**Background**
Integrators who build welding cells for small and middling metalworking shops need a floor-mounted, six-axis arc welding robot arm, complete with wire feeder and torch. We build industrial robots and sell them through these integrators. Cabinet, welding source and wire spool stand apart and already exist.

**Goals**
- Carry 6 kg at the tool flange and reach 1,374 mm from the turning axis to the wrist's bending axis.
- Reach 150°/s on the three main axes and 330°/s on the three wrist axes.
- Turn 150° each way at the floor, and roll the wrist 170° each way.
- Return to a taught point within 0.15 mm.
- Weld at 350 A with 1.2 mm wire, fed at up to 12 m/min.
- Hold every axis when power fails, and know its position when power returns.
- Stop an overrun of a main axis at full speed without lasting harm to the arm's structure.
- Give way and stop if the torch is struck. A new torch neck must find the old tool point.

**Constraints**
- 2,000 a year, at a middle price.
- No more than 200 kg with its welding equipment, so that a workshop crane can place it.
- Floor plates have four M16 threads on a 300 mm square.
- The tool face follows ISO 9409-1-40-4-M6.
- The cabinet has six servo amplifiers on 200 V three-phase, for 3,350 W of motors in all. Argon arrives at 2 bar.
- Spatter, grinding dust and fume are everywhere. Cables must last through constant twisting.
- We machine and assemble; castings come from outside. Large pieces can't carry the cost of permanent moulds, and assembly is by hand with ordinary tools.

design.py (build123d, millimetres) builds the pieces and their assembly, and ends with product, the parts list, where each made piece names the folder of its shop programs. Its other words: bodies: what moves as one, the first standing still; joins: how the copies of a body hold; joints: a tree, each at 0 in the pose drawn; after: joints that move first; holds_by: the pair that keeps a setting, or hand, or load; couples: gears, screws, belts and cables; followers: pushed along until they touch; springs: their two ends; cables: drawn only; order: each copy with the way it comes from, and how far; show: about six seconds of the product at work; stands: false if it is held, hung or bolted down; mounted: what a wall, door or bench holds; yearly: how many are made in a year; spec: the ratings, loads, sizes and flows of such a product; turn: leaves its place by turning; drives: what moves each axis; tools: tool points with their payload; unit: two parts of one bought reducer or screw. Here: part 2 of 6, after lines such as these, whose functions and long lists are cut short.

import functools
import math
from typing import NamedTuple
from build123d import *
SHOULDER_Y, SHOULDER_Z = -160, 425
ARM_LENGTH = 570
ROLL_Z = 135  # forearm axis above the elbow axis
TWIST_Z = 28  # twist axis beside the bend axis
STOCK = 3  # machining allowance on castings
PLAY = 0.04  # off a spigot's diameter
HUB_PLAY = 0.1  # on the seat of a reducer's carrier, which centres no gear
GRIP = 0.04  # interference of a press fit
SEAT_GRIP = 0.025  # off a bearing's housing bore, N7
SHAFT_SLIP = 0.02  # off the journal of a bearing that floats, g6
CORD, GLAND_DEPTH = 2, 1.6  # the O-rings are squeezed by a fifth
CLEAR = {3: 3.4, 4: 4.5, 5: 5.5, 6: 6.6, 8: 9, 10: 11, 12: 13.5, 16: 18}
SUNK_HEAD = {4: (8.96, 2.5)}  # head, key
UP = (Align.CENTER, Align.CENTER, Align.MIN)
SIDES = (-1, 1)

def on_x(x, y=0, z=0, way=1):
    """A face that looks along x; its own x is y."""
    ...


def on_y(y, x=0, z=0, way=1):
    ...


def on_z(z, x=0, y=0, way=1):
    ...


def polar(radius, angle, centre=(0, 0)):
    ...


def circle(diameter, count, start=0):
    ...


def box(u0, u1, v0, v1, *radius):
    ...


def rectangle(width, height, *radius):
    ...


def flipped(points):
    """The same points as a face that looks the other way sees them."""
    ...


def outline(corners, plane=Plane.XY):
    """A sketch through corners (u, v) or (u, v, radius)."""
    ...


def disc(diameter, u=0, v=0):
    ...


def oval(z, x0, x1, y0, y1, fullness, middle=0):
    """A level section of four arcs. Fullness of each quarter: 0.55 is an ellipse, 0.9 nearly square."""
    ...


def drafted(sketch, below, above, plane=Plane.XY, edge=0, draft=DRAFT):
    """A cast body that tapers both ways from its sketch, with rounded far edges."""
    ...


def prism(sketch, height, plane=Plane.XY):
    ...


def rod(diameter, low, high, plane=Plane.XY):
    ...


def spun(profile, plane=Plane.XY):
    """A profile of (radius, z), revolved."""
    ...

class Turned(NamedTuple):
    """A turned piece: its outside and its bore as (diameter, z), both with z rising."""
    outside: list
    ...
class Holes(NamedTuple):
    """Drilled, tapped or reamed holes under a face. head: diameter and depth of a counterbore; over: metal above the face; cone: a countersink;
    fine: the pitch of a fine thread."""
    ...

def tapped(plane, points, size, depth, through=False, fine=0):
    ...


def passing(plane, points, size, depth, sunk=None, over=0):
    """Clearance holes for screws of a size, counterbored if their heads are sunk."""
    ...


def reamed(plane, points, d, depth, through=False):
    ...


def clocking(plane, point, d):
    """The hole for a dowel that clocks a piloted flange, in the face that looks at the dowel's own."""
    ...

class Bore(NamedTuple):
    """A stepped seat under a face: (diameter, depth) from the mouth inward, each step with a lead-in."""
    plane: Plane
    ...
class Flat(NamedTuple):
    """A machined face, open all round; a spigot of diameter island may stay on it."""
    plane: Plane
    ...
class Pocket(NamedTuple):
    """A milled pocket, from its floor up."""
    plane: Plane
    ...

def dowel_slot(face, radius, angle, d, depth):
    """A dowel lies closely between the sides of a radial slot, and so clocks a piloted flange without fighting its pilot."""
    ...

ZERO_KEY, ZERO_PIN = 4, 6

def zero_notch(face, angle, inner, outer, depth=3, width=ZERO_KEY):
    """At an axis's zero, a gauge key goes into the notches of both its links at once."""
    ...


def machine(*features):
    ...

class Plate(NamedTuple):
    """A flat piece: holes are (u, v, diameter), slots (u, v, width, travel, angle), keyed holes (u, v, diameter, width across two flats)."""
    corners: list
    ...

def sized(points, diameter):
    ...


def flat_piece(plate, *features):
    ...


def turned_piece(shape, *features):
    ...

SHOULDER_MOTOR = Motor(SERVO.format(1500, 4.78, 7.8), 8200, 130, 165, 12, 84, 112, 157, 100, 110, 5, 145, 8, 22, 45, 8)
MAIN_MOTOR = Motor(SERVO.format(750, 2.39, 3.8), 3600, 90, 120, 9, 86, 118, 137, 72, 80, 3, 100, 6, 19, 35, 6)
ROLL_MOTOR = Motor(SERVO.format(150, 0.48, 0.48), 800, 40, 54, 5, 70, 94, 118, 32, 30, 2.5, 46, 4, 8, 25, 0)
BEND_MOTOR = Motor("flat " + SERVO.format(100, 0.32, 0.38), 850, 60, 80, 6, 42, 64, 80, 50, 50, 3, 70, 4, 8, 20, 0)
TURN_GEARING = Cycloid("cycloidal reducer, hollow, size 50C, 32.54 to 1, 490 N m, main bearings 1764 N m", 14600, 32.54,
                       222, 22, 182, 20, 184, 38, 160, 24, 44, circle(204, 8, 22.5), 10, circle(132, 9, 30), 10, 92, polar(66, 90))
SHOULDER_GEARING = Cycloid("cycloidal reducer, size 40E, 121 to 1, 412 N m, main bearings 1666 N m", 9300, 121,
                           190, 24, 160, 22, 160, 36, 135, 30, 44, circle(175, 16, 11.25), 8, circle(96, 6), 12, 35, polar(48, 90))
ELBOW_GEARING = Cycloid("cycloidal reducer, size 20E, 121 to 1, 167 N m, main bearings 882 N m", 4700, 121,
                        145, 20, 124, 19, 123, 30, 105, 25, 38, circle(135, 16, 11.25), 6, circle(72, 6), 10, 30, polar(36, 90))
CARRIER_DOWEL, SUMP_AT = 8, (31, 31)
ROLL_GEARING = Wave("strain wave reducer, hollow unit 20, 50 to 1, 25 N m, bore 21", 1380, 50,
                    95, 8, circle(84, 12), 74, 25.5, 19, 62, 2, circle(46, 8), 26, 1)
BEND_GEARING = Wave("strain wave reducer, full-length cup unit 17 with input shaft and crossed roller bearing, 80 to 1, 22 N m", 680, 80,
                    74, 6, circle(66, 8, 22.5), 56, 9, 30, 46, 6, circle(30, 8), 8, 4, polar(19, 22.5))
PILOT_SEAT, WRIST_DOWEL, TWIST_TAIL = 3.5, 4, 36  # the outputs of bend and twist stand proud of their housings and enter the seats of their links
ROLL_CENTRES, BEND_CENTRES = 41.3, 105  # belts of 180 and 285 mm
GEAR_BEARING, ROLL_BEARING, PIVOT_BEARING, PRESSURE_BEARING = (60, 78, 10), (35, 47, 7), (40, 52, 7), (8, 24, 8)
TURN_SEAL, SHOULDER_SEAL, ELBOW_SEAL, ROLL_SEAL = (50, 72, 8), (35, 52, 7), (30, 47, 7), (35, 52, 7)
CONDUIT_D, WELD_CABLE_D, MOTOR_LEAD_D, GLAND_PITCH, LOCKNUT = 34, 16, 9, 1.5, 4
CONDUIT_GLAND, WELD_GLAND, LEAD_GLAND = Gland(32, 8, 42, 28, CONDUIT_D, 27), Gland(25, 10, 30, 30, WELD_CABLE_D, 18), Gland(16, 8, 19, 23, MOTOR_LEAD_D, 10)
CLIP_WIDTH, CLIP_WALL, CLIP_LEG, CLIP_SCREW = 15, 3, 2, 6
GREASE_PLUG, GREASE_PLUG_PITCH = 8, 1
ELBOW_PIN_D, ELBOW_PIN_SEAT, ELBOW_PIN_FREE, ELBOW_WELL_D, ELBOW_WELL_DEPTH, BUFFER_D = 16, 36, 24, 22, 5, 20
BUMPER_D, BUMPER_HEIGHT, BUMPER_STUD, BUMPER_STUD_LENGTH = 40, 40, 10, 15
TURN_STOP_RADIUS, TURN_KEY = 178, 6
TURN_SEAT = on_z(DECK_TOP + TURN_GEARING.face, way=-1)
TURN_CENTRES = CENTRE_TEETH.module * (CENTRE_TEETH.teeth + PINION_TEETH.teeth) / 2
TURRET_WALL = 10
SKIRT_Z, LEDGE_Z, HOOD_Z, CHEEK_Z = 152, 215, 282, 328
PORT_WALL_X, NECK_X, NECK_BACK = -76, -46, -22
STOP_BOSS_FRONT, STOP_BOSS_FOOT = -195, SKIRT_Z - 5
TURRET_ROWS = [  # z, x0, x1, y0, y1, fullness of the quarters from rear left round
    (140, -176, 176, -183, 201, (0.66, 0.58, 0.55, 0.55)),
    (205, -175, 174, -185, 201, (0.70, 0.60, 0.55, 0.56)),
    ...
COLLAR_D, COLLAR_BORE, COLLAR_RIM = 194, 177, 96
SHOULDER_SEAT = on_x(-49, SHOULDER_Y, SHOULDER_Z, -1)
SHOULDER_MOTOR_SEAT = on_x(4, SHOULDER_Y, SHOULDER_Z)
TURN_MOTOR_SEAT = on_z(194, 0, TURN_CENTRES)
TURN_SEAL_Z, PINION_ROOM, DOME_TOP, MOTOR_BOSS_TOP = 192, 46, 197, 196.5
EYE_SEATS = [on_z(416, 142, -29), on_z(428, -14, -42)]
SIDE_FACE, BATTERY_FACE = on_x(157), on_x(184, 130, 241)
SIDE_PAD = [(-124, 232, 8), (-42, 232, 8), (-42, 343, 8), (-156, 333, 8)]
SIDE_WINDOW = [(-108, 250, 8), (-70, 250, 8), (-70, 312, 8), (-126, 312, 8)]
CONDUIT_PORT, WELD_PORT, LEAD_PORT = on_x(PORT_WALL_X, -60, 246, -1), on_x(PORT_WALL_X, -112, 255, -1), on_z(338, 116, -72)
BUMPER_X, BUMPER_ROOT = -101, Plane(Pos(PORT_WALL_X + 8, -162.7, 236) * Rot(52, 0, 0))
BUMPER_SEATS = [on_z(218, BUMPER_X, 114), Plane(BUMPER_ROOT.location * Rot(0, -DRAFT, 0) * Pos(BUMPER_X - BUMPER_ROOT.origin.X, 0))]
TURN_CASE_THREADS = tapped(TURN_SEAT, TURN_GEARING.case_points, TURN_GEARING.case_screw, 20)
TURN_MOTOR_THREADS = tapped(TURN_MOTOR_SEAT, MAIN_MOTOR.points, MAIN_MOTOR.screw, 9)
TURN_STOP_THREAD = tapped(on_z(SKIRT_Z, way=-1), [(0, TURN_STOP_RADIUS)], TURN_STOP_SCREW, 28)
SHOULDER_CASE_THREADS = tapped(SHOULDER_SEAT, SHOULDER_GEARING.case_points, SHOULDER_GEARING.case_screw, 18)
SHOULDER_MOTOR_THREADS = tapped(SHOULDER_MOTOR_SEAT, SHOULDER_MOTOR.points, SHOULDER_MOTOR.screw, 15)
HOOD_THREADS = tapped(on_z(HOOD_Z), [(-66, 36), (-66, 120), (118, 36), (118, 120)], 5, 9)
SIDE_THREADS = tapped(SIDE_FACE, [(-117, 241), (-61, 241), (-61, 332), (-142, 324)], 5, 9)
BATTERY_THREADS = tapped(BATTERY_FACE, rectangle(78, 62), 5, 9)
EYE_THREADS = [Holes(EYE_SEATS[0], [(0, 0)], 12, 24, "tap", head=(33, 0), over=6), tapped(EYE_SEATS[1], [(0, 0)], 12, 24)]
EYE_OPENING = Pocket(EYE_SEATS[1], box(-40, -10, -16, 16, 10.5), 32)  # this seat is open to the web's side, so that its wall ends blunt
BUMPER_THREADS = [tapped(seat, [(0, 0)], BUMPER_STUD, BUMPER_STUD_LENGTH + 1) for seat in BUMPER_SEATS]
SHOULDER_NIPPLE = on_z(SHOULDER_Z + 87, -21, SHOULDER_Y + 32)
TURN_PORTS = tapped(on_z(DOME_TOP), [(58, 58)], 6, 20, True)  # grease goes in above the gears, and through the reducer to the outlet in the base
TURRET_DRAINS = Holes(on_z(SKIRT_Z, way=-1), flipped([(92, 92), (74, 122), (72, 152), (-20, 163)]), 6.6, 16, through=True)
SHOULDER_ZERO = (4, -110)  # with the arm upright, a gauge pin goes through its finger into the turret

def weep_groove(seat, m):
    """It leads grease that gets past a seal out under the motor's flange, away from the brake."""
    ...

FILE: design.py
TURRET_CUTS = [
    Flat(TURN_SEAT, rectangle(240, 240), 9),
    Flat(on_z(SKIRT_Z, way=-1), box(-185, 185, -208, 208), SKIRT_Z - TURN_SEAT.origin.Z, 228),
    Bore(TURN_SEAT, [(TURN_GEARING.pilot, TURN_GEARING.pilot_depth + GLAND_DEPTH), (174, 48), (GEAR_BEARING[1], 58.5), (TURN_SEAL[1], 68), (60, 75)]),
    TURN_CASE_THREADS, TURN_STOP_THREAD, TURRET_DRAINS, zero_notch(on_z(SKIRT_Z, way=-1), 180, 148, 176, 3, TURN_KEY),
    Pocket(on_z(HOOD_Z), box(-100, 200, 11, 225, 12), 6),
    Pocket(TURN_MOTOR_SEAT, rectangle(MAIN_MOTOR.flange + 4, MAIN_MOTOR.flange + 4, 12), STOCK + 1),
    Bore(TURN_MOTOR_SEAT, [(MAIN_MOTOR.pilot + 2.7 * CORD, GLAND_DEPTH), (MAIN_MOTOR.pilot, 4), (PINION_ROOM, 38), (15, 44.5)]),
    TURN_MOTOR_THREADS, HOOD_THREADS,
    Bore(EYE_SEATS[1], [(56, 0)], 44), EYE_OPENING, *EYE_THREADS,
    LEAD_GLAND.seat(LEAD_PORT, 24)._replace(head=(33, 0), over=8),
    Bore(BUMPER_SEATS[0], [(BUMPER_D + 2, 0)], STOCK + 1), *BUMPER_THREADS,
    Holes(SHOULDER_NIPPLE, [(0, 0)], 6, 7, "tap", head=(14, 0), over=8), Holes(SHOULDER_NIPPLE, [(0, 0)], 5, 28),
    Bore(SHOULDER_SEAT, [(COLLAR_D + 2, 0), (SHOULDER_GEARING.pilot, SHOULDER_GEARING.pilot_depth + GLAND_DEPTH), (139, 33), (SHOULDER_SEAL[1], 40.5),
                         (42, 50)], STOCK + 1),
    SHOULDER_CASE_THREADS,
    reamed(on_x(NECK_X, SHOULDER_Y, SHOULDER_Z, -1), flipped([SHOULDER_ZERO]), ZERO_PIN, 6),
    CONDUIT_GLAND.seat(CONDUIT_PORT, TURRET_WALL), WELD_GLAND.seat(WELD_PORT, TURRET_WALL),
    Pocket(SHOULDER_MOTOR_SEAT, rectangle(SHOULDER_MOTOR.flange + 1.5, SHOULDER_MOTOR.flange + 1.5, 18), STOCK + 2),
    Bore(SHOULDER_MOTOR_SEAT, [(SHOULDER_MOTOR.pilot, 6)]), weep_groove(SHOULDER_MOTOR_SEAT, SHOULDER_MOTOR),
    SHOULDER_MOTOR_THREADS,
    Pocket(SIDE_FACE, box(-180, -50, 228, 365, 10.5), 14), SIDE_THREADS,
    Flat(BATTERY_FACE, rectangle(100, 84), STOCK + 1), BATTERY_THREADS,
]


def turret_body(wall):
    """The flowing body, stepped down at the arm's side and at the rear; with a wall, the room in it."""
    rows = [(z, x0 + wall, x1 - wall, y0 + wall, y1 - wall, k) for z, x0, x1, y0, y1, k in TURRET_ROWS]
    low = SKIRT_Z + wall if wall else SKIRT_Z - 7
    with BuildPart() as steps:
        add(drafted(box(-300, 300, low, LEDGE_Z + 2 - wall), 200, 200, Plane.YZ))
        add(drafted(box(-290, 290, 180, HOOD_Z + 5 - 1.5 * wall, 10), -PORT_WALL_X - wall, 195, Plane.YZ, 4))
        add(drafted(box(-280, NECK_BACK - wall, 190, CHEEK_Z - wall, 12), -NECK_X - wall, 190, Plane.YZ))
        add(drafted(box(-270, NECK_BACK - 2 - wall, 200, 396 - wall, 12), -NECK_X - wall, COLLAR_RIM - 6 - wall, Plane.YZ))
    with BuildPart() as body:
        loft([oval(*row) for row in rows])
        if not wall:  # it flows into the collar
            add(drafted(disc(COLLAR_D - 0.6), 200, 200, on_x(0, SHOULDER_Y, SHOULDER_Z)))
            fillet(body.edges(Select.NEW).filter_by(lambda e: e.center().Z < rows[-1][0] - 1), 22)
        add(steps.part, mode=Mode.INTERSECT)
    return body.part


def stop_bosses():
    """Solid iron round the screw of the turn stop and under the two bumpers."""
    root, half, rear = on_x(BUMPER_ROOT.origin.X), BUMPER_D / 2 + 3, BUMPER_SEATS[0].origin
    seat = [tuple(BUMPER_ROOT.from_local_coords((0, side * (half + 1), 0)))[1:] + (4,) for side in SIDES]
    sides = box(rear.Y - half, rear.Y + half, rear.Z - 26, rear.Z + STOCK, 4), [*seat, (-102, 211, 4), (-130, 182, 8)]
    stop = [(STOP_BOSS_FRONT, STOP_BOSS_FOOT), (-152, STOP_BOSS_FOOT), (-152, 196, 8), (-180, 206, 8), (STOP_BOSS_FRONT, 184, 12)]
    return [drafted(stop, 21, 21, Plane.YZ, 4),
            *[drafted(side, root.origin.X - BUMPER_X + half - 2, 0, root, 1.5) for side in sides]]


@functools.cache
def turret_outside():
    axis = on_x(0, SHOULDER_Y, SHOULDER_Z)
    with BuildPart() as turret:
        add(turret_body(0))
        add(rod(234, 120, SKIRT_Z + 2) & drafted(box(-130, 130, 126, 170), 130, 130, Plane.YZ))  # seat of the turn reducer
        add(drafted(disc(COLLAR_D), STOCK - SHOULDER_SEAT.origin.X, COLLAR_RIM, axis, 2))
        add(drafted([(-112, 380), (-20, 380), (-20, 422, 20), (-100, 498), (-112, 498)], 42, 42, Plane.YZ, 5))  # web behind the collar
        add(drafted(box(-12, 20, 80, 121, 5), -NECK_X, 2, axis, 1.5))  # lug on the collar
        add(stop_bosses())
        add(drafted(box(-166, -108, SKIRT_Z - 6, 168), 0, 160, Plane.YZ) & rod(374, 0, LEDGE_Z))  # lug on the skirt
        add(drafted(box(-52, -7, 262, 423, 12), 30, 161, Plane.YZ, 6))  # cross wall under the lifting eye
        loft([outline([(-160, 228, 8), (-39, 228, 8), (-39, 346, 8), (-190, 333, 8)], on_x(76)), outline(SIDE_PAD, SIDE_FACE.offset(STOCK))])
        add(drafted(rectangle(98, 82, 10), 0, BATTERY_FACE.origin.X + STOCK - 60, BATTERY_FACE.offset(60 - BATTERY_FACE.origin.X)))
        loft([outline(box(-46, -20, 208, 356), on_x(150)), outline(box(-44, -22, 210, 236), on_x(220))])  # gusset of the transport shelf
        loft([outline(box(-122, -24, 205, 224), on_x(110)), outline(box(-116, -26, 206.5, 222.5), on_x(168)), outline(box(-52, -28, 208, 221), on_x(216))],
             ruled=True)
        add(drafted(disc(COLLAR_BORE), COLLAR_RIM + 1 - SHOULDER_MOTOR_SEAT.origin.X - STOCK, 0, axis.offset(COLLAR_RIM + 1), 3), mode=Mode.SUBTRACT)
        add(spun([(0, 5), (77, 5), (76, -20), (66, -20), (65.5, -30), (0, -30)], SHOULDER_SEAT), mode=Mode.SUBTRACT)
    return turret.part


def turret_openings():
    """Where the room opens to the outside: below, under the hood and behind the two side covers."""
    return [spun([(0, 30), (88, 22), (88, -45), (0, -45)], TURN_SEAT),
            prism(oval(0, -56, 104, 22, 172, (0.85,) * 4, 96), 70, on_z(255)) & drafted(box(0, 180, 240, 320), 120, 120, Plane.YZ),
            drafted(SIDE_WINDOW, 0, 90, on_x(95)),
            drafted(rectangle(70, 54, 8), 0, 110, BATTERY_FACE.offset(-84))]


@functools.cache
def turret_room():
    with BuildPart() as room:
        add(turret_body(TURRET_WALL))
        add(spun([(0, 150), (116, 150), (114, DOME_TOP, 12), (48, DOME_TOP), (46, 204), (0, 204)]), mode=Mode.SUBTRACT)  # dome over the gears
        add(drafted(rectangle(102, 102, 14), 0, MOTOR_BOSS_TOP - 150, on_z(150, 0, TURN_CENTRES)), mode=Mode.SUBTRACT)
        add(rod(COLLAR_D + 2, -100, 120, on_x(0, SHOULDER_Y, SHOULDER_Z)), mode=Mode.SUBTRACT)
        add(stop_bosses(), mode=Mode.SUBTRACT)
        add(rod(54, 170, 210))
        add(turret_openings())
    return room.part


def make_turret():
    with BuildPart() as turret:
        add(turret_outside())
        add(turret_room(), mode=Mode.SUBTRACT)
        machine(*TURRET_CUTS, TURN_PORTS)
    return turret.part


COVER_WALL, COVER_FLANGE = 3, 4


def dome(corners, height, slope, wall, edge):
    """A drafted cover with one side cut back by the plane slope; with a wall, the room in it."""
    sketch = Face(outline(corners).outer_wire().offset_2d(-wall)) if wall else outline(corners)
    with BuildPart() as body:
        extrude(sketch, height - wall, taper=2)
        split(bisect_by=slope.offset(-wall), keep=Keep.BOTTOM)
        fillet([e for f in body.faces() if f.normal_at().Z > 0.3 for e in f.edges()], edge - wall)
    return body.part


HOOD_PLAN = [(-59, 15, 16), (111, 15, 16), (111, 188, 52), (-59, 188, 52)]
HOOD_RIM = [(-73, 12, 10), (125, 12, 10), (125, 191, 64), (-73, 191, 64)]
HOOD_HEIGHT, HOOD_SLOPE = 100, Plane((0, 118, 100), z_dir=(0, 0.55, 0.83))


def hood_room():
    return dome(HOOD_PLAN, HOOD_HEIGHT, HOOD_SLOPE, COVER_WALL, 10)


def cored_holes(points, size, height):
    return [drafted(disc(CLEAR[size] + 0.3, *p), height, 0, on_z(height)) for p in points]


def make_motor_hood():
    with BuildPart() as hood:
        add(dome(HOOD_PLAN, HOOD_HEIGHT, HOOD_SLOPE, 0, 10))
        add(drafted(HOOD_RIM, 0, COVER_FLANGE))
        add(hood_room(), mode=Mode.SUBTRACT)
        add(cored_holes(HOOD_THREADS.points, 5, COVER_FLANGE), mode=Mode.SUBTRACT)
    return hood.part


SIDE_COVER = Plate([(-123, 234, 7), (-54, 234, 7), (-54, 341, 7), (-154, 331, 7)], 3,
                   sized(SIDE_THREADS.points, CLEAR[5]) + sized(box(-91, -63, 260, 300), CLEAR[3]))
BOARD_POINTS, BOARD_POST, CELL_PACK = rectangle(52, 36), 20, (52, 28, 16)
HARNESS_PLUG, CELL_PLUG = -10, 18  # along the board
BATTERY_BOARD = Plate(rectangle(60, 44, 3), 1.6, sized(BOARD_POINTS, 3.2))
BATTERY_COVER = Plate(rectangle(92, 76, 7), 3, sized(BATTERY_THREADS.points, CLEAR[5]) + sized(BOARD_POINTS, CLEAR[3]))
POST_THREADS = tapped(BATTERY_FACE, BOARD_POINTS, 3, BOARD_POST)
BOARD_THREADS = tapped(Plane(BATTERY_FACE.location * Pos(0, 0, -BOARD_POST) * Rot(180, 0, 0)), BOARD_POINTS, 3, BOARD_POST)


def make_side_cover():
    return flat_piece(SIDE_COVER)


def make_battery_cover():
    return flat_piece(BATTERY_COVER)


def make_battery_board():
    return flat_piece(BATTERY_BOARD)


def make_board_post():
    with BuildPart() as post:
        with BuildSketch():
            RegularPolygon(2.75, 6, major_radius=False)
            Circle(1.5, mode=Mode.SUBTRACT)
        extrude(amount=BOARD_POST)
    return post.part


def make_cell_pack():
    with BuildPart() as pack:
        Box(*CELL_PACK, align=UP)
        fillet(pack.edges().filter_by(Axis.X), 6)
    return pack.part


# ---------------------------------------------------------------- upper arm

ARM_FACE, ARM_BACK, ARM_PARTING, ARM_SEAT, ARM_PAD = -84, -119, -93, -93, -80
LOWER_HUB, UPPER_HUB, ARM_LEAN = 93, 76, 28
ARM_FRONT, ARM_REAR = (-15, 295), (160, 280)  # crowns of the two bowed edges
BOW_CENTRE, BOW_RADIUS = (-520, 285), 592
HUB_FLOOR, HUB_RIM = -108, -134
# Between its hubs the arm is a closed box, which the harness enters and leaves by a mouth at each end
BOX_FLOOR, BOX_ROOF, BOX_BACK, BOX_SWEEP = -95, -144, -152, 15
BOX_SECTION = [(-68, BOX_FLOOR, 8), (68, BOX_FLOOR, 8), (68, ARM_BACK, 10), (59, BOX_ROOF, 8), (-43, BOX_ROOF, 8), (-68, ARM_BACK, 10)]  # across the bow, x
BACK_LINE = [(ARM_BACK + 1, -20), (-134, 50, 80), (-139, 92, 6), (BOX_BACK, 104, 10), (BOX_BACK, 440, 200), (HUB_RIM + 1, 525, 60), (ARM_BACK + 1, 570)]  # x, z
BACK_INSET = 12, 31  # of the box's back from the rear and the front edge
MOUTH_FLOOR, MOUTH_ANGLE, MOUTH_SIDES, MOUTH_START = -105, 17.2, (-32, 50), -28
MOUTHS = [Plane((MOUTH_FLOOR, *polar(BOW_RADIUS, side * MOUTH_ANGLE, BOW_CENTRE)), (0, *polar(1, side * MOUTH_ANGLE)), (-1, 0, 0)) for side in SIDES]
LABEL_AT, LABEL, LABEL_PAD, LABEL_SCREW = (65, 300), 124, -82.5, 10
ELBOW_STOP_RADIUS, ELBOW_STOP_ANGLE = 88, -101.5
ELBOW_ZERO = (-15, 86)  # at the elbow's zero, a gauge pin goes through an ear on the upper hub into the elbow's stop lug
LOWER_HUB_SEAT, UPPER_HUB_SEAT = on_x(HUB_FLOOR, way=-1), on_x(HUB_FLOOR, 0, ARM_LENGTH, -1)
LABEL_THREADS = tapped(on_x(LABEL_PAD, *LABEL_AT), rectangle(LABEL - 12, LABEL - 12), 4, 7.5)
ELBOW_WELL = Bore(on_x(ARM_FACE, *polar(ELBOW_STOP_RADIUS, ELBOW_STOP_ANGLE, (0, ARM_LENGTH))), [(ELBOW_WELL_D, ELBOW_WELL_DEPTH)])
ELBOW_PIN_HOLE = reamed(ELBOW_WELL.plane.offset(-ELBOW_WELL_DEPTH), [(0, 0)], ELBOW_PIN_D, ELBOW_PIN_SEAT)
CLIP_THREADS = tapped(on_x(MOUTH_FLOOR, way=-1), [(mouth.origin.Y, -mouth.origin.Z) for mouth in MOUTHS], CLIP_SCREW, 14)
ARM_PADS = [(0, 128), (2, 458)]  # for a user's fittings
FINGER_END, FINGER_FACE, HUB_RING, WASHER = -120, -53, 46, {10: (10.5, 20, 2), 12: (13, 24, 2.5)}
# The upper of these two holes stands clear of the box's end wall, along which a drill would wander
ARM_THREADS = tapped(on_x(ARM_FACE), [(105, 445), (96, 144)], 8, ARM_FACE - BOX_FLOOR + 3)  # for a user's cable clamps
ARM_HOLES = [Holes(ARM_THREADS.plane, ARM_THREADS.points, ARM_THREADS.drill, ARM_FACE - BOX_BACK, through=True),
             reamed(on_x(FINGER_FACE), [SHOULDER_ZERO], ZERO_PIN, 25), reamed(on_x(ARM_FACE, 0, ARM_LENGTH), [ELBOW_ZERO], ZERO_PIN, 20, True)]
FINGER_RELIEF = Holes(on_x(ARM_BACK, way=-1), flipped([SHOULDER_ZERO]), 8, FINGER_FACE - ARM_BACK - 24)
# The outlets of the shoulder's and the elbow's grease; their plugs come out while it is pumped in
HUB_PORTS = tapped(LOWER_HUB_SEAT.offset(STOCK), flipped([(0, 0), (0, ARM_LENGTH)]), GREASE_PLUG, 21, True, GREASE_PLUG_PITCH)
ARM_EARTH_THREAD = Holes(Plane(MOUTHS[1].location * Pos(0, 15, 1)), [(0, 0)], 5, 10.5, "tap", head=(14, 0), over=2.5)


def hub_cuts(c, z, seat):
    depth = ARM_FACE - ARM_SEAT
    return [Bore(on_x(ARM_FACE, 0, z), [(c.body + 4, 3), (c.carrier + HUB_PLAY, depth), (HUB_RING + 2 * CORD, depth + GLAND_DEPTH)], 1),
            clocking(on_x(ARM_SEAT, 0, z), c.dowel, CARRIER_DOWEL),
            Holes(seat, c.face_points, CLEAR[c.face_screw], ARM_SEAT - HUB_FLOOR, through=True, head=(WASHER[c.face_screw][1] + 1, 0), over=2 * STOCK)]


ARM_CUTS = [
    *hub_cuts(SHOULDER_GEARING, 0, LOWER_HUB_SEAT),
    *hub_cuts(ELBOW_GEARING, ARM_LENGTH, UPPER_HUB_SEAT),
    tapped(on_x(ARM_FACE), [(144, 262)], 8, 11), LABEL_THREADS, ELBOW_WELL, ELBOW_PIN_HOLE, CLIP_THREADS, ARM_EARTH_THREAD,
    tapped(on_x(ARM_PAD), [(y + side * 15, z) for y, z in ARM_PADS for side in (1, -1)], 5, 10),
    Pocket(on_x(ARM_PARTING - 1), box(-12, 28, FINGER_END - 15, FINGER_END - 0.2), 20),  # takes the gate off its pad
]


def arm_sketch():
    top = (0, ARM_LENGTH)
    a, b = polar(LOWER_HUB, 180 - ARM_LEAN), polar(LOWER_HUB, -ARM_LEAN)
    c, d = polar(UPPER_HUB, ARM_LEAN, top), polar(UPPER_HUB, 180 + ARM_LEAN, top)
    with BuildSketch() as bow:
        with BuildLine():
            ThreePointArc(a, (0, -LOWER_HUB), b)
            ThreePointArc(b, ARM_REAR, c)
            ThreePointArc(c, (0, ARM_LENGTH + UPPER_HUB), d)
            ThreePointArc(d, ARM_FRONT, a)
        make_face()
    return bow.face()


def along_bow(section, start, end):
    """A section (across, height), swept along the arm's bow between two angles."""
    sketch = outline([(BOW_RADIUS + u, *rest) for u, *rest in section], Plane.XZ)
    return Pos(*BOW_CENTRE) * Rot(0, 0, start) * Solid.revolve(sketch, end - start, Axis.Z)


def arm_back():
    """The box's back slopes in from the two bowed edges, and runs out beside the hubs."""
    front, rear = arm_sketch().edges().sort_by(SortBy.RADIUS)[-2:]
    height, foot = ARM_BACK + 1 - BOX_BACK, ARM_BACK + 1
    cones = [Solid.make_cone(edge.radius + way * 1.5, edge.radius + way * inset, height, on_x(foot, edge.arc_center.X, edge.arc_center.Y, -1))
             for edge, inset, way in zip((rear, front), BACK_INSET, SIDES)]
    with BuildPart() as back:
        extrude(outline(BACK_LINE, Plane.XZ), 200, both=True)
        add(cones[0], mode=Mode.INTERSECT)
        add(cones[1], mode=Mode.SUBTRACT)
        add(drafted(Face(arm_sketch().outer_wire().offset_2d(-1)), height + 1, 0, on_x(foot), draft=5), mode=Mode.INTERSECT)
    return back.part


def arm_mouth(side):
    """A trough with a level floor for the clips, which then rises to the hub."""
    rise, deep = MOUTH_FLOOR - ARM_BACK, MOUTH_FLOOR - BOX_BACK + 1
    floor = [(-side * along, *rest) for along, *rest in ((MOUTH_START, 0), (14, 0, 10), (56, rise), (110, rise), (110, deep), (MOUTH_START, deep))]
    plan = box(*MOUTH_SIDES, -side * MOUTH_START, -side * 110, 5)
    return MOUTHS[side > 0].location * (drafted(plan, deep, 0, on_z(deep)) & prism(floor, 120, on_x(-60)))


@functools.cache
def arm_outside():
    parting, pad = on_x(ARM_PARTING), ARM_PAD - ARM_PARTING
    with BuildPart() as arm:
        add(drafted(arm_sketch(), ARM_PARTING - ARM_BACK, ARM_FACE - ARM_PARTING, parting))
        add(spun([(0, 0), (UPPER_HUB - 2, 0), (UPPER_HUB - 10, ARM_BACK - HUB_RIM + 1, 6), (0, ARM_BACK - HUB_RIM + 1)], on_x(ARM_BACK + 1, 0, ARM_LENGTH, -1)))
        add(arm_back())
        add([arm_mouth(side) for side in SIDES], mode=Mode.SUBTRACT)
        add(drafted(disc(12), 0, 4, ARM_EARTH_THREAD.plane.offset(-2)))
        add(drafted(rectangle(LABEL + 4, LABEL + 4, 6), 0, LABEL_PAD - ARM_PARTING, on_x(ARM_PARTING, *LABEL_AT), 1))
        for y, z in ARM_PADS:
            add(drafted(rectangle(54, 25, 4), 0, pad, on_x(ARM_PARTING, y, z), 1))
        add(drafted(disc(14, 16, 106), 0, pad + 6, parting, 3))  # small boss under the lower pad
        add(drafted([(-50, -73), (-17, FINGER_END, 8), (26, FINGER_END, 8), (54, -70)], 24, 7, parting))  # the finger and its root
        add(drafted(box(-15, 23, FINGER_END + 0.5, -100, 5), 0, FINGER_FACE - ARM_PARTING, parting, 2))
        add(drafted(box(-4, 20, FINGER_END - 2.5, FINGER_END + 8), 0, 17, parting))  # pad for the gate
        add(drafted([(-14, -20), (18, -20), (8, 9, 7), (-9, 9, 7)], 10, 8, on_x(ARM_PARTING, ELBOW_ZERO[0], ARM_LENGTH + ELBOW_ZERO[1])))  # ear
        for c, seat in ((SHOULDER_GEARING, LOWER_HUB_SEAT), (ELBOW_GEARING, UPPER_HUB_SEAT)):
            add(drafted(disc(c.carrier - 8), 46 - STOCK, 0, seat.offset(46), 3), mode=Mode.SUBTRACT)
            add(drafted(disc(c.carrier - 2 * STOCK), 0, 7, seat.offset(HUB_FLOOR - ARM_FACE - 1), 3), mode=Mode.SUBTRACT)
    return arm.part


def arm_room():
    return Plane.YZ * along_bow(BOX_SECTION, -BOX_SWEEP, BOX_SWEEP)


def make_upper_arm():
    with BuildPart() as arm:
        add(arm_outside())
        add(arm_room(), mode=Mode.SUBTRACT)
        machine(HUB_PORTS, FINGER_RELIEF, ARM_THREADS, *ARM_HOLES, *ARM_CUTS)
    return arm.part


# The plate's screws lie flush, and so pass the turret's wall when the arm runs into its rear bumper
WARNING_PLATE = Plate(rectangle(LABEL, LABEL, 4), 4)
WARNING_PLATE_HOLES = Holes(on_z(WARNING_PLATE.thickness), LABEL_THREADS.points, CLEAR[4], WARNING_PLATE.thickness, through=True, cone=SUNK_HEAD[4][0])


def make_warning_plate():
    return flat_piece(WARNING_PLATE, WARNING_PLATE_HOLES)


# ---------------------------------------------------------------- elbow

ELBOW_HALF, ELBOW_FRONT, ELBOW_REAR, ELBOW_TOP, ELBOW_WALL = 62, -145, 12, 188, 10
ELBOW_COLLAR_D, ELBOW_COLLAR_BORE, ELBOW_RIM = 150, 136, 60
ELBOW_SEAT, ELBOW_MOTOR_SEAT = on_x(-55, way=-1), on_x(-9)
TUBE_SEAT = on_y(ELBOW_FRONT, 0, ROLL_Z, -1)
ROLL_SEAT = TUBE_SEAT.offset(-12)
TUBE_SPIGOT, TUBE_BOLT_CIRCLE = 96, 112
ELBOW_PADS, ELBOW_PAD_X, ELBOW_LUG_X = [(-93, 114), (-1, 112)], 71, -78
ELBOW_PORT, ELBOW_PORT_D = (-42, 142), 46  # where the harness enters
ROLL_LEDGE_Y, ROLL_MOTOR_ANGLE = -82, -48
ROLL_MOTOR_AT = polar(ROLL_CENTRES, ROLL_MOTOR_ANGLE, (0, ROLL_Z))
ROLL_PLATE_POINTS = [(-14, 98), (36, 146)]

ELBOW_CASE_THREADS = tapped(ELBOW_SEAT, ELBOW_GEARING.case_points, ELBOW_GEARING.case_screw, 17)
ELBOW_MOTOR_THREADS = tapped(ELBOW_MOTOR_SEAT, MAIN_MOTOR.points, MAIN_MOTOR.screw, 12.5)
TUBE_THREADS = tapped(TUBE_SEAT, circle(TUBE_BOLT_CIRCLE, 4, 45), 8, 16)
TUBE_DOWEL_RADIUS, TUBE_DOWEL_ANGLE = 54, 34
TUBE_DOWEL = reamed(TUBE_SEAT, [polar(TUBE_DOWEL_RADIUS, TUBE_DOWEL_ANGLE)], WRIST_DOWEL, 6)
ROLL_CASE_THREADS = tapped(ROLL_SEAT, ROLL_GEARING.points, 3, 7)
ROLL_PLATE_THREADS = tapped(on_y(ROLL_LEDGE_Y), flipped(ROLL_PLATE_POINTS), 4, 10)
ELBOW_COVER_THREADS = tapped(on_y(ELBOW_REAR), flipped([(-57, 100), (-57, 168)]), 4, 11)
LEAD_STAY_THREADS = tapped(on_y(ELBOW_REAR), flipped([(57, 100), (57, 168)]), 4, 11)
FEEDER_THREADS = tapped(on_z(ELBOW_TOP), box(-44, -27, -108, -6), 6, ELBOW_WALL + 1.5, True)
ELBOW_SIDE = on_x(-ELBOW_HALF, way=-1)
CABLE_STAY_THREADS = tapped(ELBOW_SIDE, flipped([(-112, 98), (-112, 116)]), 5, ELBOW_WALL, True)
# A flat duct takes the harness forward under the upper arm, to a gland that the arm doesn't reach in the elbow's whole range
HARNESS_RUN, HARNESS_RISE, HARNESS_HALF, HARNESS_SHALLOW, HARNESS_DEEP, HARNESS_STEP = 166, 19, 29, 14, 24, 128
HARNESS_DUCT = Plane((-ELBOW_HALF - HARNESS_SHALLOW, *ELBOW_PORT), x_dir=(0, *polar(1, 180 - HARNESS_RISE)), z_dir=(1, 0, 0))
HARNESS_EARS, LID_POINTS = [(-12, -32), (44, 34)], [(132, -34), (193, -26), (HARNESS_RUN, 34)]
HARNESS_THREADS = tapped(-HARNESS_DUCT.offset(HARNESS_SHALLOW), flipped(HARNESS_EARS), 4, ELBOW_WALL, True)
ELBOW_NIPPLE = on_y(-79, -31, -8, -1)

ELBOW_CUTS = [
    Bore(ELBOW_SEAT, [(ELBOW_COLLAR_D + 2, 0), (ELBOW_GEARING.pilot, ELBOW_GEARING.pilot_depth + GLAND_DEPTH), (109, 28), (ELBOW_SEAL[1], 35.5), (37, 45)], 26),
    ELBOW_CASE_THREADS, Bore(on_x(-ELBOW_HALF, *ELBOW_PORT, -1), [(ELBOW_PORT_D, ELBOW_WALL + 1)]), CABLE_STAY_THREADS,
    Pocket(ELBOW_SIDE, flipped(box(-165, -110, 134, 210, 10.5)), 5), HARNESS_THREADS, reamed(on_x(ELBOW_LUG_X, way=-1), flipped([ELBOW_ZERO]), ZERO_PIN, 10),
    Bore(ELBOW_MOTOR_SEAT, [(MAIN_MOTOR.diagonal + 5, 0), (MAIN_MOTOR.pilot, 4)], STOCK + 2),
    ELBOW_MOTOR_THREADS, weep_groove(ELBOW_MOTOR_SEAT, MAIN_MOTOR),
    tapped(on_x(ELBOW_PAD_X), [(y, z + side * 20) for y, z in ELBOW_PADS for side in (1, -1)], 5, 10),
    Flat(TUBE_SEAT, rectangle(140, 124), 6),
    Bore(TUBE_SEAT, [(TUBE_SPIGOT, 12), (ROLL_GEARING.body, 26)]),
    TUBE_THREADS, TUBE_DOWEL, ROLL_CASE_THREADS,
    Holes(ELBOW_NIPPLE, [(0, 0)], 6, 7, "tap", head=(14, 0), over=5), Holes(ELBOW_NIPPLE, [(0, 0)], 5, 27),
    Pocket(on_y(ELBOW_REAR), flipped(box(-85, 85, 74.5, 215, 10.5)), 6),
    Pocket(on_y(ROLL_LEDGE_Y), flipped(box(-40, 51, 82, 172, 10.5)), STOCK + 1),
    ROLL_PLATE_THREADS, ELBOW_COVER_THREADS, LEAD_STAY_THREADS,
    Flat(on_z(ELBOW_TOP), box(-70, 70, -152, 20), 6), FEEDER_THREADS,
]


@functools.cache
def elbow_outside():
    with BuildPart() as elbow:
        add(drafted([(-150, 92, 14), (-104, 56, 50), (-66, -8, 14), (0, 20, 14), (0, 120, 14), (-120, 120, 14)], 80, 54, Plane.YZ, 10))  # throat
        add(drafted(disc(ELBOW_COLLAR_D), 110, 90, Plane.YZ))
        fillet(elbow.edges(Select.NEW), 8)
        add(rod(500, ELBOW_SEAT.origin.X - STOCK, ELBOW_RIM + 3, Plane.YZ), mode=Mode.INTERSECT)
        add(drafted([(-138, 83, 8), (-60, 50, 30), (ELBOW_REAR + 4, 50, 8), (ELBOW_REAR + 4, ELBOW_TOP + 3.5, 8), (-138, ELBOW_TOP + 3.5, 8)],
                    ELBOW_HALF, ELBOW_HALF, Plane.YZ, 4))
        add(drafted(box(ELBOW_FRONT - 4, -126, 80, ELBOW_TOP + 4, 6), 66, 66, Plane.YZ, 3))  # front flange
        add(drafted([(-60, 20, 4), (-87, 28, 4), (-97, 48, 10), (-62, 82, 30), (-22, 100, 30), (10, 100, 4), (7, 60, 4)], -ELBOW_LUG_X, 0, Plane.YZ))  # stop lug
        for y, z in ELBOW_PADS:
            add(drafted(rectangle(19, 62, 9), 0, ELBOW_PAD_X - 55, on_x(55, y, z), 1.5))
        add(drafted(box(-83, -60, -19, 3, 6), 44, 0, Plane.YZ, 3))  # grease boss
        add(drafted(disc(ELBOW_COLLAR_BORE), ELBOW_RIM + 6 - ELBOW_MOTOR_SEAT.origin.X - STOCK, 0, on_x(ELBOW_RIM + 6), 3), mode=Mode.SUBTRACT)
        add(spun([(0, 26), (73, 26), (72, STOCK), (59, STOCK), (58, -17), (51.5, -17), (51, -25), (0, -25)], ELBOW_SEAT), mode=Mode.SUBTRACT)
    return elbow.part


def elbow_openings():
    inside = ELBOW_HALF - ELBOW_WALL
    return [spun([(0, 34), (34, 30), (34, -30), (0, -30)], TUBE_SEAT),
            drafted(box(-30, 50, 79, ELBOW_TOP - ELBOW_WALL, 5), inside, inside, Plane.YZ, 3)]


@functools.cache
def elbow_room():
    inside, roof = ELBOW_HALF - ELBOW_WALL, ELBOW_TOP - ELBOW_WALL
    with BuildPart() as room:
        add(drafted([(-122, roof, 5), (-122, 87, 5), (-62, 61, 10), (-30, 79, 10), (50, 79, 5), (50, roof, 5)], inside, inside, Plane.YZ, 3))
        add(elbow_openings()[0])
        for corners in (box(-24, -4, 50, 105, 4), box(29, 60, 137, 156, 4)):  # ledges for the motor plate
            add(prism(flipped(corners), 20 + STOCK, on_y(ROLL_LEDGE_Y - 20)), mode=Mode.SUBTRACT)
    return room.part


def make_elbow_housing():
    with BuildPart() as elbow:
        add(elbow_outside())
        add(elbow_room(), mode=Mode.SUBTRACT)
        machine(*ELBOW_CUTS)
    return elbow.part


ELBOW_COVER_PLAN, ELBOW_COVER_HEIGHT = flipped(box(-52.5, 52.5, 78, 182, 9)), 38
ELBOW_COVER_SLOPE = Plane((0, -150, ELBOW_COVER_HEIGHT), z_dir=(0, -0.6, 0.8))
COVER_GROMMET_AT, COVER_GROMMET_D = (-20, -120), 36
COVER_LEADS = {"elbow motor": (6, 5, MOTOR_LEAD_D), "feed motor": (-4, -7, 6), "gas": (-7, 3, 8), "valve": (6, -6, 3), "switch": (0, 0, 4)}  # place, diameter


def elbow_cover_room():
    return dome(ELBOW_COVER_PLAN, ELBOW_COVER_HEIGHT, ELBOW_COVER_SLOPE, COVER_WALL, 6)


def make_elbow_cover():
    with BuildPart() as cover:
        add(dome(ELBOW_COVER_PLAN, ELBOW_COVER_HEIGHT, ELBOW_COVER_SLOPE, 0, 6))
        add(drafted(flipped(box(-ELBOW_HALF, ELBOW_HALF, 76, ELBOW_TOP - 1, 5)), 0, COVER_FLANGE))
        add(elbow_cover_room(), mode=Mode.SUBTRACT)
        add(cored_holes(ELBOW_COVER_THREADS.points + LEAD_STAY_THREADS.points, 4, COVER_FLANGE), mode=Mode.SUBTRACT)
        add(drafted(disc(COVER_GROMMET_D, *COVER_GROMMET_AT), COVER_WALL, 0, on_z(ELBOW_COVER_HEIGHT)), mode=Mode.SUBTRACT)
    return cover.part


STAY_HOLE, GROMMET_D = (100, -98), 25
LEAD_STAY = Plate(flipped([(53, 175, 2), (53, 90, 2), (68, 74, 4), (127, 74, 8), (127, 120, 8), (64, 120, 4), (64, 175, 2)]), 4,
                  [*sized(LEAD_STAY_THREADS.points, CLEAR[4]), (*STAY_HOLE, GROMMET_D)])
ROLL_PLATE = Plate(flipped([(-22, 90, 4), (6, 83.5, 4), (48.5, 83.5, 6), (48.5, 126, 4), (43, 155, 4), (28, 155, 4), (24, 126, 3), (7, 125, 4), (4, 108, 3),
                            (-22, 106, 4)]), 5,
                   flipped([(*ROLL_MOTOR_AT, ROLL_MOTOR.pilot + 0.2)]), [(*p, CLEAR[4], 3, -ROLL_MOTOR_ANGLE) for p in ROLL_PLATE_THREADS.points])
ROLL_MOTOR_THREADS = tapped(on_z(ROLL_PLATE.thickness, *flipped([ROLL_MOTOR_AT])[0]), ROLL_MOTOR.points, 4, ROLL_PLATE.thickness, True)


def make_lead_stay():
    return flat_piece(LEAD_STAY)


def make_roll_motor_plate():
    return flat_piece(ROLL_PLATE, ROLL_MOTOR_THREADS)


class Angle(NamedTuple):
    """Sheet bent up square along y. The foot lies on z = 0 toward -x; the leg, drawn as (y, z), has its outer face on x = 0."""
    foot: Plate
    leg: Plate
    radius: float
    span: tuple


def bent_piece(a):
    outer = a.radius + a.foot.thickness
    with BuildPart() as piece:
        extrude(a.foot.sketch(), a.foot.thickness, dir=(0, 0, 1))
        extrude(Plane.YZ * a.leg.sketch(), a.leg.thickness, dir=(-1, 0, 0))
        with BuildSketch(on_y(a.span[1], -outer, outer, -1)):
            Circle(outer)
            Circle(a.radius, mode=Mode.SUBTRACT)
            Rectangle(outer, outer, align=(Align.MIN, Align.MAX), mode=Mode.INTERSECT)
        extrude(amount=a.span[1] - a.span[0])
    return piece.part


CABLE_STAY_Y, STAY_CLIPS = -165, [(150, 32), (126, 32)]  # two clips hold the welding cable still ahead of its lug
CABLE_STAY_PLACE = Plane((-ELBOW_HALF, CABLE_STAY_Y, 0), x_dir=(0, -1, 0), z_dir=(-1, 0, 0)).offset(5)
CABLE_STAY = Angle(Plate([(-61, 90, 4), (-6, 84), (-6, 146), (-61, 124, 4)], 3, [(CABLE_STAY_Y - y, -v, CLEAR[5]) for y, v in CABLE_STAY_THREADS.points]),
                   Plate([(84, 6), (146, 6), (146, 18), (168, 18, 4), (168, 40, 4), (112, 40, 4), (84, 18)], 3, sized(STAY_CLIPS, CLEAR[CLIP_SCREW])),
                   3, (84, 146))
STAY_SPACER = (5.3, 10, 5)


def make_cable_stay():
    return bent_piece(CABLE_STAY)


HARNESS_WALL, HARNESS_BOSS = 2.5, 13
LID_THREADS = tapped(on_z(0, way=-1), LID_POINTS, 4, HARNESS_SHALLOW, True)
HARNESS_LID = Plate([(-29, -29, 21), (34, -29), (38, -40, 4), (50, -40, 4), (54, -29), (120, -29), (126, -40, 4), (186, -40, 8), (201, -30, 6), (195, 14, 20),
                     (176, 40, 8), (160, 40, 4), (154, 29), (-1, 29), (-6, 39, 4), (-18, 39, 4), (-29, 14, 20)], 2,
                    [*sized(HARNESS_THREADS.points + LID_POINTS, CLEAR[4]), (HARNESS_RUN, 0, CONDUIT_GLAND.thread + 0.4)])
ELBOW_GLAND = Plane((-HARNESS_DUCT).location * Pos(HARNESS_RUN, 0, HARNESS_LID.thickness) * Rot(0, 0, -95))


def harness_trough(wall):
    """Shallow over the elbow's side and deep under the gland; with a wall, the room in it."""
    half, end = HARNESS_HALF - wall, HARNESS_RUN + HARNESS_HALF + 5
    shallow, deep = HARNESS_SHALLOW - wall, HARNESS_DEEP - wall
    depths = [(-40, 0), (end, 0), (end, deep), (HARNESS_STEP + 14 + wall / 3, deep, 6), (HARNESS_STEP + wall / 3, shallow, 6), (-40, shallow)]
    return drafted(box(-half, HARNESS_RUN + half, -half, half, half - 8), 0, HARNESS_DEEP + 1) & prism(depths, 80, Plane.XZ.offset(-40))


def harness_lug(u, v):
    """It stands square out of the trough's wall."""
    root, half = Vector(min(max(u, 0), HARNESS_RUN), 0), HARNESS_BOSS / 2
    run = Vector(u, v) - root
    return drafted(box(0, run.length + half, -half, half, half - 0.5), 0, HARNESS_SHALLOW, Plane(root, run))


def harness_casting():
    """Drawn lying on its rim."""
    with BuildPart() as duct:
        add(harness_trough(0))
        add([harness_lug(*p) for p in HARNESS_EARS + flipped(LID_POINTS)])
        add(harness_trough(HARNESS_WALL), mode=Mode.SUBTRACT)
        add([drafted(disc(ELBOW_PORT_D), HARNESS_WALL, 0, on_z(HARNESS_SHALLOW)), *cored_holes(HARNESS_EARS, 5, HARNESS_SHALLOW)], mode=Mode.SUBTRACT)
        add([drafted(disc(3, *p), HARNESS_SHALLOW, 0, on_z(HARNESS_SHALLOW)) for p in flipped(LID_POINTS)], mode=Mode.SUBTRACT)
    return duct.part


def make_harness_duct():
    with BuildPart() as duct:
        add(harness_casting())
        machine(LID_THREADS)
    return duct.part


def make_harness_lid():
    return flat_piece(HARNESS_LID)


# ---------------------------------------------------------------- forearm

TUBE_END, TUBE_SQUARE, TUBE_GRIP = 272, 100, 16
TUBE_ROWS = [(65, 18), (51, 50), (42.5, 92), (40, 145), (40.5, 210), (42, TUBE_END + 2)]  # radius, z
TUBE_ROOM = [(38, -30), (38, 30), (33, 90), (33, 228), (20, 246), (20, TUBE_END + 30)]
ROLL_BEARING_Z = TUBE_END - 17
TUBE_CUTS = [
    Flat(on_z(-3, way=-1), rectangle(140, 140), 8),
    Flat(on_z(0, way=-1), rectangle(140, 140), 3, TUBE_SPIGOT - PLAY),
    Bore(on_z(-3, way=-1), [(91, 4), (80, 14)]),
    passing(on_z(0, way=-1), circle(TUBE_BOLT_CIRCLE, 4), 8, TUBE_GRIP), dowel_slot(on_z(0, way=-1), TUBE_DOWEL_RADIUS, 45 - TUBE_DOWEL_ANGLE, WRIST_DOWEL, 5),
    Flat(on_z(TUBE_END), rectangle(90, 90), 8),
    Bore(on_z(TUBE_END), [(ROLL_SEAL[1], 8), (ROLL_BEARING[1] - SEAT_GRIP, TUBE_END - ROLL_BEARING_Z), (43, 30)]),
    zero_notch(on_z(TUBE_END), 135, 33, 42),
]


@functools.cache
def tube_outside():
    """The waisted tube flares into a square flange, drawn with its corners on x and y."""
    with BuildPart() as tube:
        with BuildSketch(Plane.XZ):
            with BuildLine():
                Spline(*TUBE_ROWS)
                Polyline(TUBE_ROWS[-1], (0, TUBE_END + 5), (0, -9), (TUBE_ROWS[0][0], -4), TUBE_ROWS[0])
            make_face()
        revolve(axis=Axis.Z)
        Box(TUBE_SQUARE, TUBE_SQUARE, 3 * TUBE_END, rotation=(0, 0, 45), mode=Mode.INTERSECT)
        scallop = [(TUBE_BOLT_CIRCLE / 2 - 8, -7.5, 6.5), (75, -11), (75, 11), (TUBE_BOLT_CIRCLE / 2 - 8, 7.5, 6.5)]
        add([Rot(0, 0, 90 * k) * prism(scallop, 60, on_z(TUBE_GRIP)) for k in range(4)], mode=Mode.SUBTRACT)
    return tube.part


def tube_room():
    return spun([(0, TUBE_ROOM[0][1] - 4), *TUBE_ROOM, (0, TUBE_ROOM[-1][1] + 3)])


def make_forearm_tube():
    with BuildPart() as tube:
        add(tube_outside())
        add(tube_room(), mode=Mode.SUBTRACT)
        machine(*TUBE_CUTS)
    return tube.part


# The roll shaft runs inside the tube; a liner and a PTFE tube keep the wrist's leads off its steel
ROLL_SHAFT_LENGTH, ROLL_SHAFT_BORE, ROLL_SHAFT_FLANGE, LINER_BORE, LINER_END = 276, 18, 10, 16, 15
ROLL_JOURNAL = ROLL_BEARING[0] - SHAFT_SLIP
ROLL_PILOT = ROLL_GEARING.pilot - 0.2  # close holes bring the shaft onto this short pilot
ROLL_SHAFT = Turned([(66, -ROLL_PILOT), (66, ROLL_SHAFT_FLANGE), (36, ROLL_SHAFT_FLANGE), (36, 244), (ROLL_JOURNAL, 246), (ROLL_JOURNAL, ROLL_SHAFT_LENGTH)],
                    [(ROLL_GEARING.output, -ROLL_PILOT), (ROLL_GEARING.output, 0), (28, 0), (28, 3), (22, 3), (22, LINER_END),
                     (ROLL_SHAFT_BORE, LINER_END), (ROLL_SHAFT_BORE, ROLL_SHAFT_LENGTH)])
ROLL_SHAFT_DOWEL = Holes(on_z(ROLL_SHAFT_LENGTH), [(13.25, 0)], 3, 7)
ROLL_SHAFT_HOLES = Holes(on_z(0, way=-1), ROLL_GEARING.face_points, 4.3, ROLL_SHAFT_FLANGE, through=True)
ROLL_SHAFT_THREADS = tapped(on_z(ROLL_SHAFT_LENGTH), circle(26.5, 8, 22.5), 4, 10)
LINER = Turned([(19, -68), (19, 3), (22 + 2 * GRIP, 3), (22 + 2 * GRIP, LINER_END)], [(LINER_BORE, -68), (LINER_BORE, LINER_END)])
SHAFT_LINER = (LINER_BORE, ROLL_SHAFT_BORE - PLAY, ROLL_SHAFT_LENGTH - LINER_END)
WRIST_LEAD_D, WRIST_LEAD_Z = 6, 3.5
FORK_END, FORK_SQUARE, FORK_SPIGOT = 188, 86, 50
FORK_POINTS, FORK_DOWEL_RADIUS, FORK_DOWEL_ANGLE = rectangle(69, 69), 35, 180
ROLL_FLANGE_NECK, ROLL_FLANGE_LENGTH = 14, 24
ROLL_FLANGE_PLAN = rectangle(FORK_SQUARE, FORK_SQUARE, 10)
ROLL_FLANGE_CUTS = [
    Flat(on_z(ROLL_FLANGE_LENGTH), rectangle(90, 90), 3, FORK_SPIGOT - PLAY),
    Bore(on_z(ROLL_FLANGE_LENGTH + 3), [(38, 9), (LINER_BORE, 18)]), dowel_slot(on_z(ROLL_FLANGE_LENGTH), FORK_DOWEL_RADIUS, FORK_DOWEL_ANGLE, WRIST_DOWEL, 5),
    passing(on_z(18), ROLL_SHAFT_THREADS.points, 4, 8),
    passing(on_z(ROLL_FLANGE_LENGTH), FORK_POINTS, 5, ROLL_FLANGE_LENGTH - ROLL_FLANGE_NECK),
    Flat(on_z(ROLL_FLANGE_NECK, way=-1), rectangle(90, 90), ROLL_FLANGE_NECK, 84),
    Bore(on_z(0, way=-1), [(ROLL_BEARING[0], 10)]),
    clocking(on_z(10, way=-1), ROLL_SHAFT_DOWEL.points[0], ROLL_SHAFT_DOWEL.d), zero_notch(on_z(0, way=-1), 180, 33, 42),
]


def make_roll_shaft():
    return turned_piece(ROLL_SHAFT, ROLL_SHAFT_HOLES, ROLL_SHAFT_THREADS, ROLL_SHAFT_DOWEL)


def make_cable_liner():
    return turned_piece(LINER)


def make_roll_flange():
    with BuildPart() as flange:
        extrude(outline(ROLL_FLANGE_PLAN), ROLL_FLANGE_LENGTH + 3)
        machine(*ROLL_FLANGE_CUTS)
    return flange.part


# ---------------------------------------------------------------- wrist

FORK_HALF, FORK_RADIUS, OVAL_CENTRES = 45, 46, 126
THROAT_LEFT, THROAT_RIGHT, THROAT_BACK = -16.5, 37, 54
WRIST_STOCK, FORK_BORE, FORK_ACCESS, FORK_WALL = 1.5, 38, 36, 70
BEND_ZERO = polar(37, 135)  # at the bend's zero, a gauge pin goes through the cheek into the head
BEND_SEAT, BEND_LEDGE = on_x(-27, way=-1), on_x(-37, way=-1)
PIVOT_PILOT = 44
COVER_POINTS = [(-41.5, 0), (36, 41.5), (36, -41.5), polar(41.5, 48, (OVAL_CENTRES, 0)), polar(41.5, -48, (OVAL_CENTRES, 0))]
FORK_THREADS = tapped(on_y(FORK_END), FORK_POINTS, 5, 11, True)
FORK_DOWEL = reamed(on_y(FORK_END), [polar(FORK_DOWEL_RADIUS, FORK_DOWEL_ANGLE)], WRIST_DOWEL, 6)
BEND_CASE_THREADS = tapped(BEND_SEAT, BEND_GEARING.points, 3, 7)
BEND_PLATE_THREADS = tapped(BEND_LEDGE, [(64, 20), (64, -20), (148, 12), (148, -12)], 4, 7.5)
PIVOT_THREADS = tapped(on_x(FORK_HALF), circle(53, 4, 45), 3, FORK_HALF - THROAT_RIGHT, True)
RIGHT_COVER_THREADS = tapped(on_x(FORK_HALF), COVER_POINTS, 4, 8, True)
LEFT_COVER_THREADS = tapped(on_x(-FORK_HALF, way=-1), COVER_POINTS, 4, 8)
FORK_CUTS = [
    *[Flat(on_x(way * FORK_HALF, way=way), box(-50, 180, -50, 50), 5) for way in (1, -1)],
    Bore(on_x(-FORK_HALF, way=-1), [(BEND_GEARING.flange + 1, 18), (BEND_GEARING.body, 31)]),
    Pocket(BEND_LEDGE, [(55, -35, 10.5), (159, -35, 30), (159, 35, 30), (55, 35, 10.5)], 8),
    BEND_CASE_THREADS, BEND_PLATE_THREADS, LEFT_COVER_THREADS,
    Bore(on_x(FORK_HALF), [(PIVOT_PILOT, 9)]), PIVOT_THREADS, RIGHT_COVER_THREADS,
    Flat(on_y(FORK_END), rectangle(92, 92), 5),
    Bore(on_y(FORK_END), [(FORK_SPIGOT, 4), (FORK_BORE, 34)]), FORK_THREADS, FORK_DOWEL,
    # The driver reaches the roll flange's screws through the wall behind the throat
    Holes(on_y(FORK_WALL), [(0, 0)], FORK_ACCESS, FORK_WALL - THROAT_BACK + 6, through=True, over=2),
    *[tapped(face, [(0, 0)], 5, 8) for face in (on_z(-FORK_SQUARE / 2, 0, 156, -1), on_x(FORK_SQUARE / 2, 180))],  # for a user's cable clamps
    reamed(on_x(FORK_HALF), [BEND_ZERO], ZERO_KEY, FORK_HALF - THROAT_RIGHT + WRIST_STOCK, True),
    *[Pocket(on_z(-0.5 * way, way=way), box(THROAT_LEFT, THROAT_RIGHT, -60 * way, THROAT_BACK * way, 6.2), FORK_RADIUS + 1) for way in (1, -1)],
]


@functools.cache
def fork_outside():
    side, left, right = FORK_HALF + STOCK, THROAT_LEFT + WRIST_STOCK + 1, THROAT_RIGHT - WRIST_STOCK - 1
    plan = [(-side, -60), (left, -60), (left, THROAT_BACK), (right, THROAT_BACK), (right, -60), (side, -60), (side, 180), (-side, 180)]
    with BuildPart() as neck:
        extrude(outline(ROLL_FLANGE_PLAN, on_y(OVAL_CENTRES)), FORK_END + 6 - OVAL_CENTRES)
        add(drafted(box(0.1 - FORK_SQUARE / 2, FORK_SQUARE / 2 - 0.1, 100, FORK_END + STOCK), 50, 50), mode=Mode.INTERSECT)
        for x in (-43, 43):  # notches behind the corner screws
            notch = box(x - 15, x + 15, 156, FORK_END - 10, 5)
            add([drafted(notch, 18, 0, on_z(46)), drafted(notch, 0, 18, on_z(-46))], mode=Mode.SUBTRACT)
    with BuildPart() as fork:
        with BuildSketch(on_x(0, OVAL_CENTRES / 2)):
            SlotCenterToCenter(OVAL_CENTRES, 2 * FORK_RADIUS)
        extrude(amount=side + 2, both=True)
        add(drafted(plan, 50, 50, draft=1.2), mode=Mode.INTERSECT)
        for start, end, back in ((-24, -50, 26), (31, 50, 15)):  # reliefs that let the head fold back, below and above
            relief = [(THROAT_BACK - 4, start), (THROAT_BACK + back, end), (THROAT_BACK - 4, end)]
            add(prism(relief, THROAT_RIGHT - THROAT_LEFT, on_x(THROAT_LEFT)), mode=Mode.SUBTRACT)
        add(neck.part)
    return fork.part


def fork_room():
    """The bend motor's room."""
    with BuildPart() as room:
        add(prism(box(71, 141, -34, 34, 9), 60, on_x(-70)))
        add(prism([(FORK_WALL, -36, 9), (162, -36, 34), (162, 36, 34), (FORK_WALL, 36, 9)], 95, on_x(-25)))
    return room.part


def make_wrist_fork():
    with BuildPart() as fork:
        add(fork_outside())
        add(fork_room(), mode=Mode.SUBTRACT)
        machine(*FORK_CUTS)
    return fork.part


COVER_OUTSIDE = [(0, 0), (FORK_RADIUS, 0), (FORK_RADIUS - 0.2, COVER_FLANGE), (44.5, COVER_FLANGE), (38, 11.5, 14), (21.5, 16), (20.5, 17), (0, 17)]
COVER_INSIDE = [(0, 0), (42, 0), (41.7, 3), (36.5, 9.3, 11), (19, 14.4), (0, 14.4)]


def stadium(section):
    """A half section, carried round the oval of the wrist."""
    with BuildPart() as body:
        for place in (Location(), Pos(OVAL_CENTRES, 0) * Rot(0, 0, 180)):
            add(place * Solid.revolve(outline(section, Plane.YZ), 180, Axis.Z))
            add(place * prism(section, OVAL_CENTRES, Plane.YZ))
    return body.part


def wrist_cover_room():
    with BuildPart() as room:
        add(stadium(COVER_INSIDE))
        add([drafted(disc(17.5, *p), 20, 0, on_z(20), draft=6) for p in COVER_POINTS], mode=Mode.SUBTRACT)
    return room.part


def make_wrist_cover():
    with BuildPart() as cover:
        add(stadium(COVER_OUTSIDE))
        add(wrist_cover_room(), mode=Mode.SUBTRACT)
        add([drafted(disc(13, *p), 20 - COVER_FLANGE, 0, on_z(20), draft=6) for p in COVER_POINTS], mode=Mode.SUBTRACT)  # scallops
        add(cored_holes(COVER_POINTS, 4, COVER_FLANGE), mode=Mode.SUBTRACT)
    return cover.part


BEND_PLATE = Plate([(57.5, -33, 9), (156, -33, 29), (156, 33, 29), (57.5, 33, 9)], 4, [(BEND_CENTRES, 0, BEND_MOTOR.pilot + 0.2)],
                   [(*p, CLEAR[4], 3, 0) for p in BEND_PLATE_THREADS.points])
BEND_MOTOR_THREADS = tapped(on_z(0, BEND_CENTRES, way=-1), BEND_MOTOR.points, 4, BEND_PLATE.thickness, True)
PIVOT_JOURNAL = PIVOT_BEARING[0] - SHAFT_SLIP  # the reducer locates the head; this bearing floats, 1 mm short of the shoulder
PIVOT_BUSH = (29, 32.1, 12, 37, 2)
PIVOT = Turned([(60, -3), (60, 0), (PIVOT_PILOT - PLAY, 0), (PIVOT_PILOT - PLAY, 8), (43, 8.5), (43, 9), (PIVOT_JOURNAL, 9), (PIVOT_JOURNAL, 17)],
               [(38, -3), (32, 0), (32, 17)])
PIVOT_HOLES = passing(on_z(-3, way=-1), PIVOT_THREADS.points, 3, 3)


def make_bend_motor_plate():
    return flat_piece(BEND_PLATE, BEND_MOTOR_THREADS)


def make_wrist_pivot():
    return turned_piece(PIVOT, PIVOT_HOLES)


BARREL_D, BARREL_LEFT, BARREL_RIGHT, HEAD_WEB = 88, -15, 35.5, 9
HEAD_END, NOSE_SPIGOT, NOSE_CIRCLE, NOSE_DOWEL_ANGLE = -141, 66, 78, 225
NOSE_SEAT = on_y(HEAD_END, 0, TWIST_Z, -1)
PLUG_SEAT, PLUG_D = on_x(41, -93, 36), 22
BEND_FACE_X = BEND_SEAT.origin.X - BEND_GEARING.thickness + BEND_GEARING.face
NOSE_THREADS = tapped(NOSE_SEAT, circle(NOSE_CIRCLE, 8, 22.5), 3, 8)
NOSE_DOWEL = reamed(NOSE_SEAT, [polar(NOSE_CIRCLE / 2, NOSE_DOWEL_ANGLE)], 3, 5.5)
HEAD_TOP_THREAD = tapped(on_z(TWIST_Z + 43, 0, -133), [(0, 0)], 4, 6)  # for a user's cable clamp
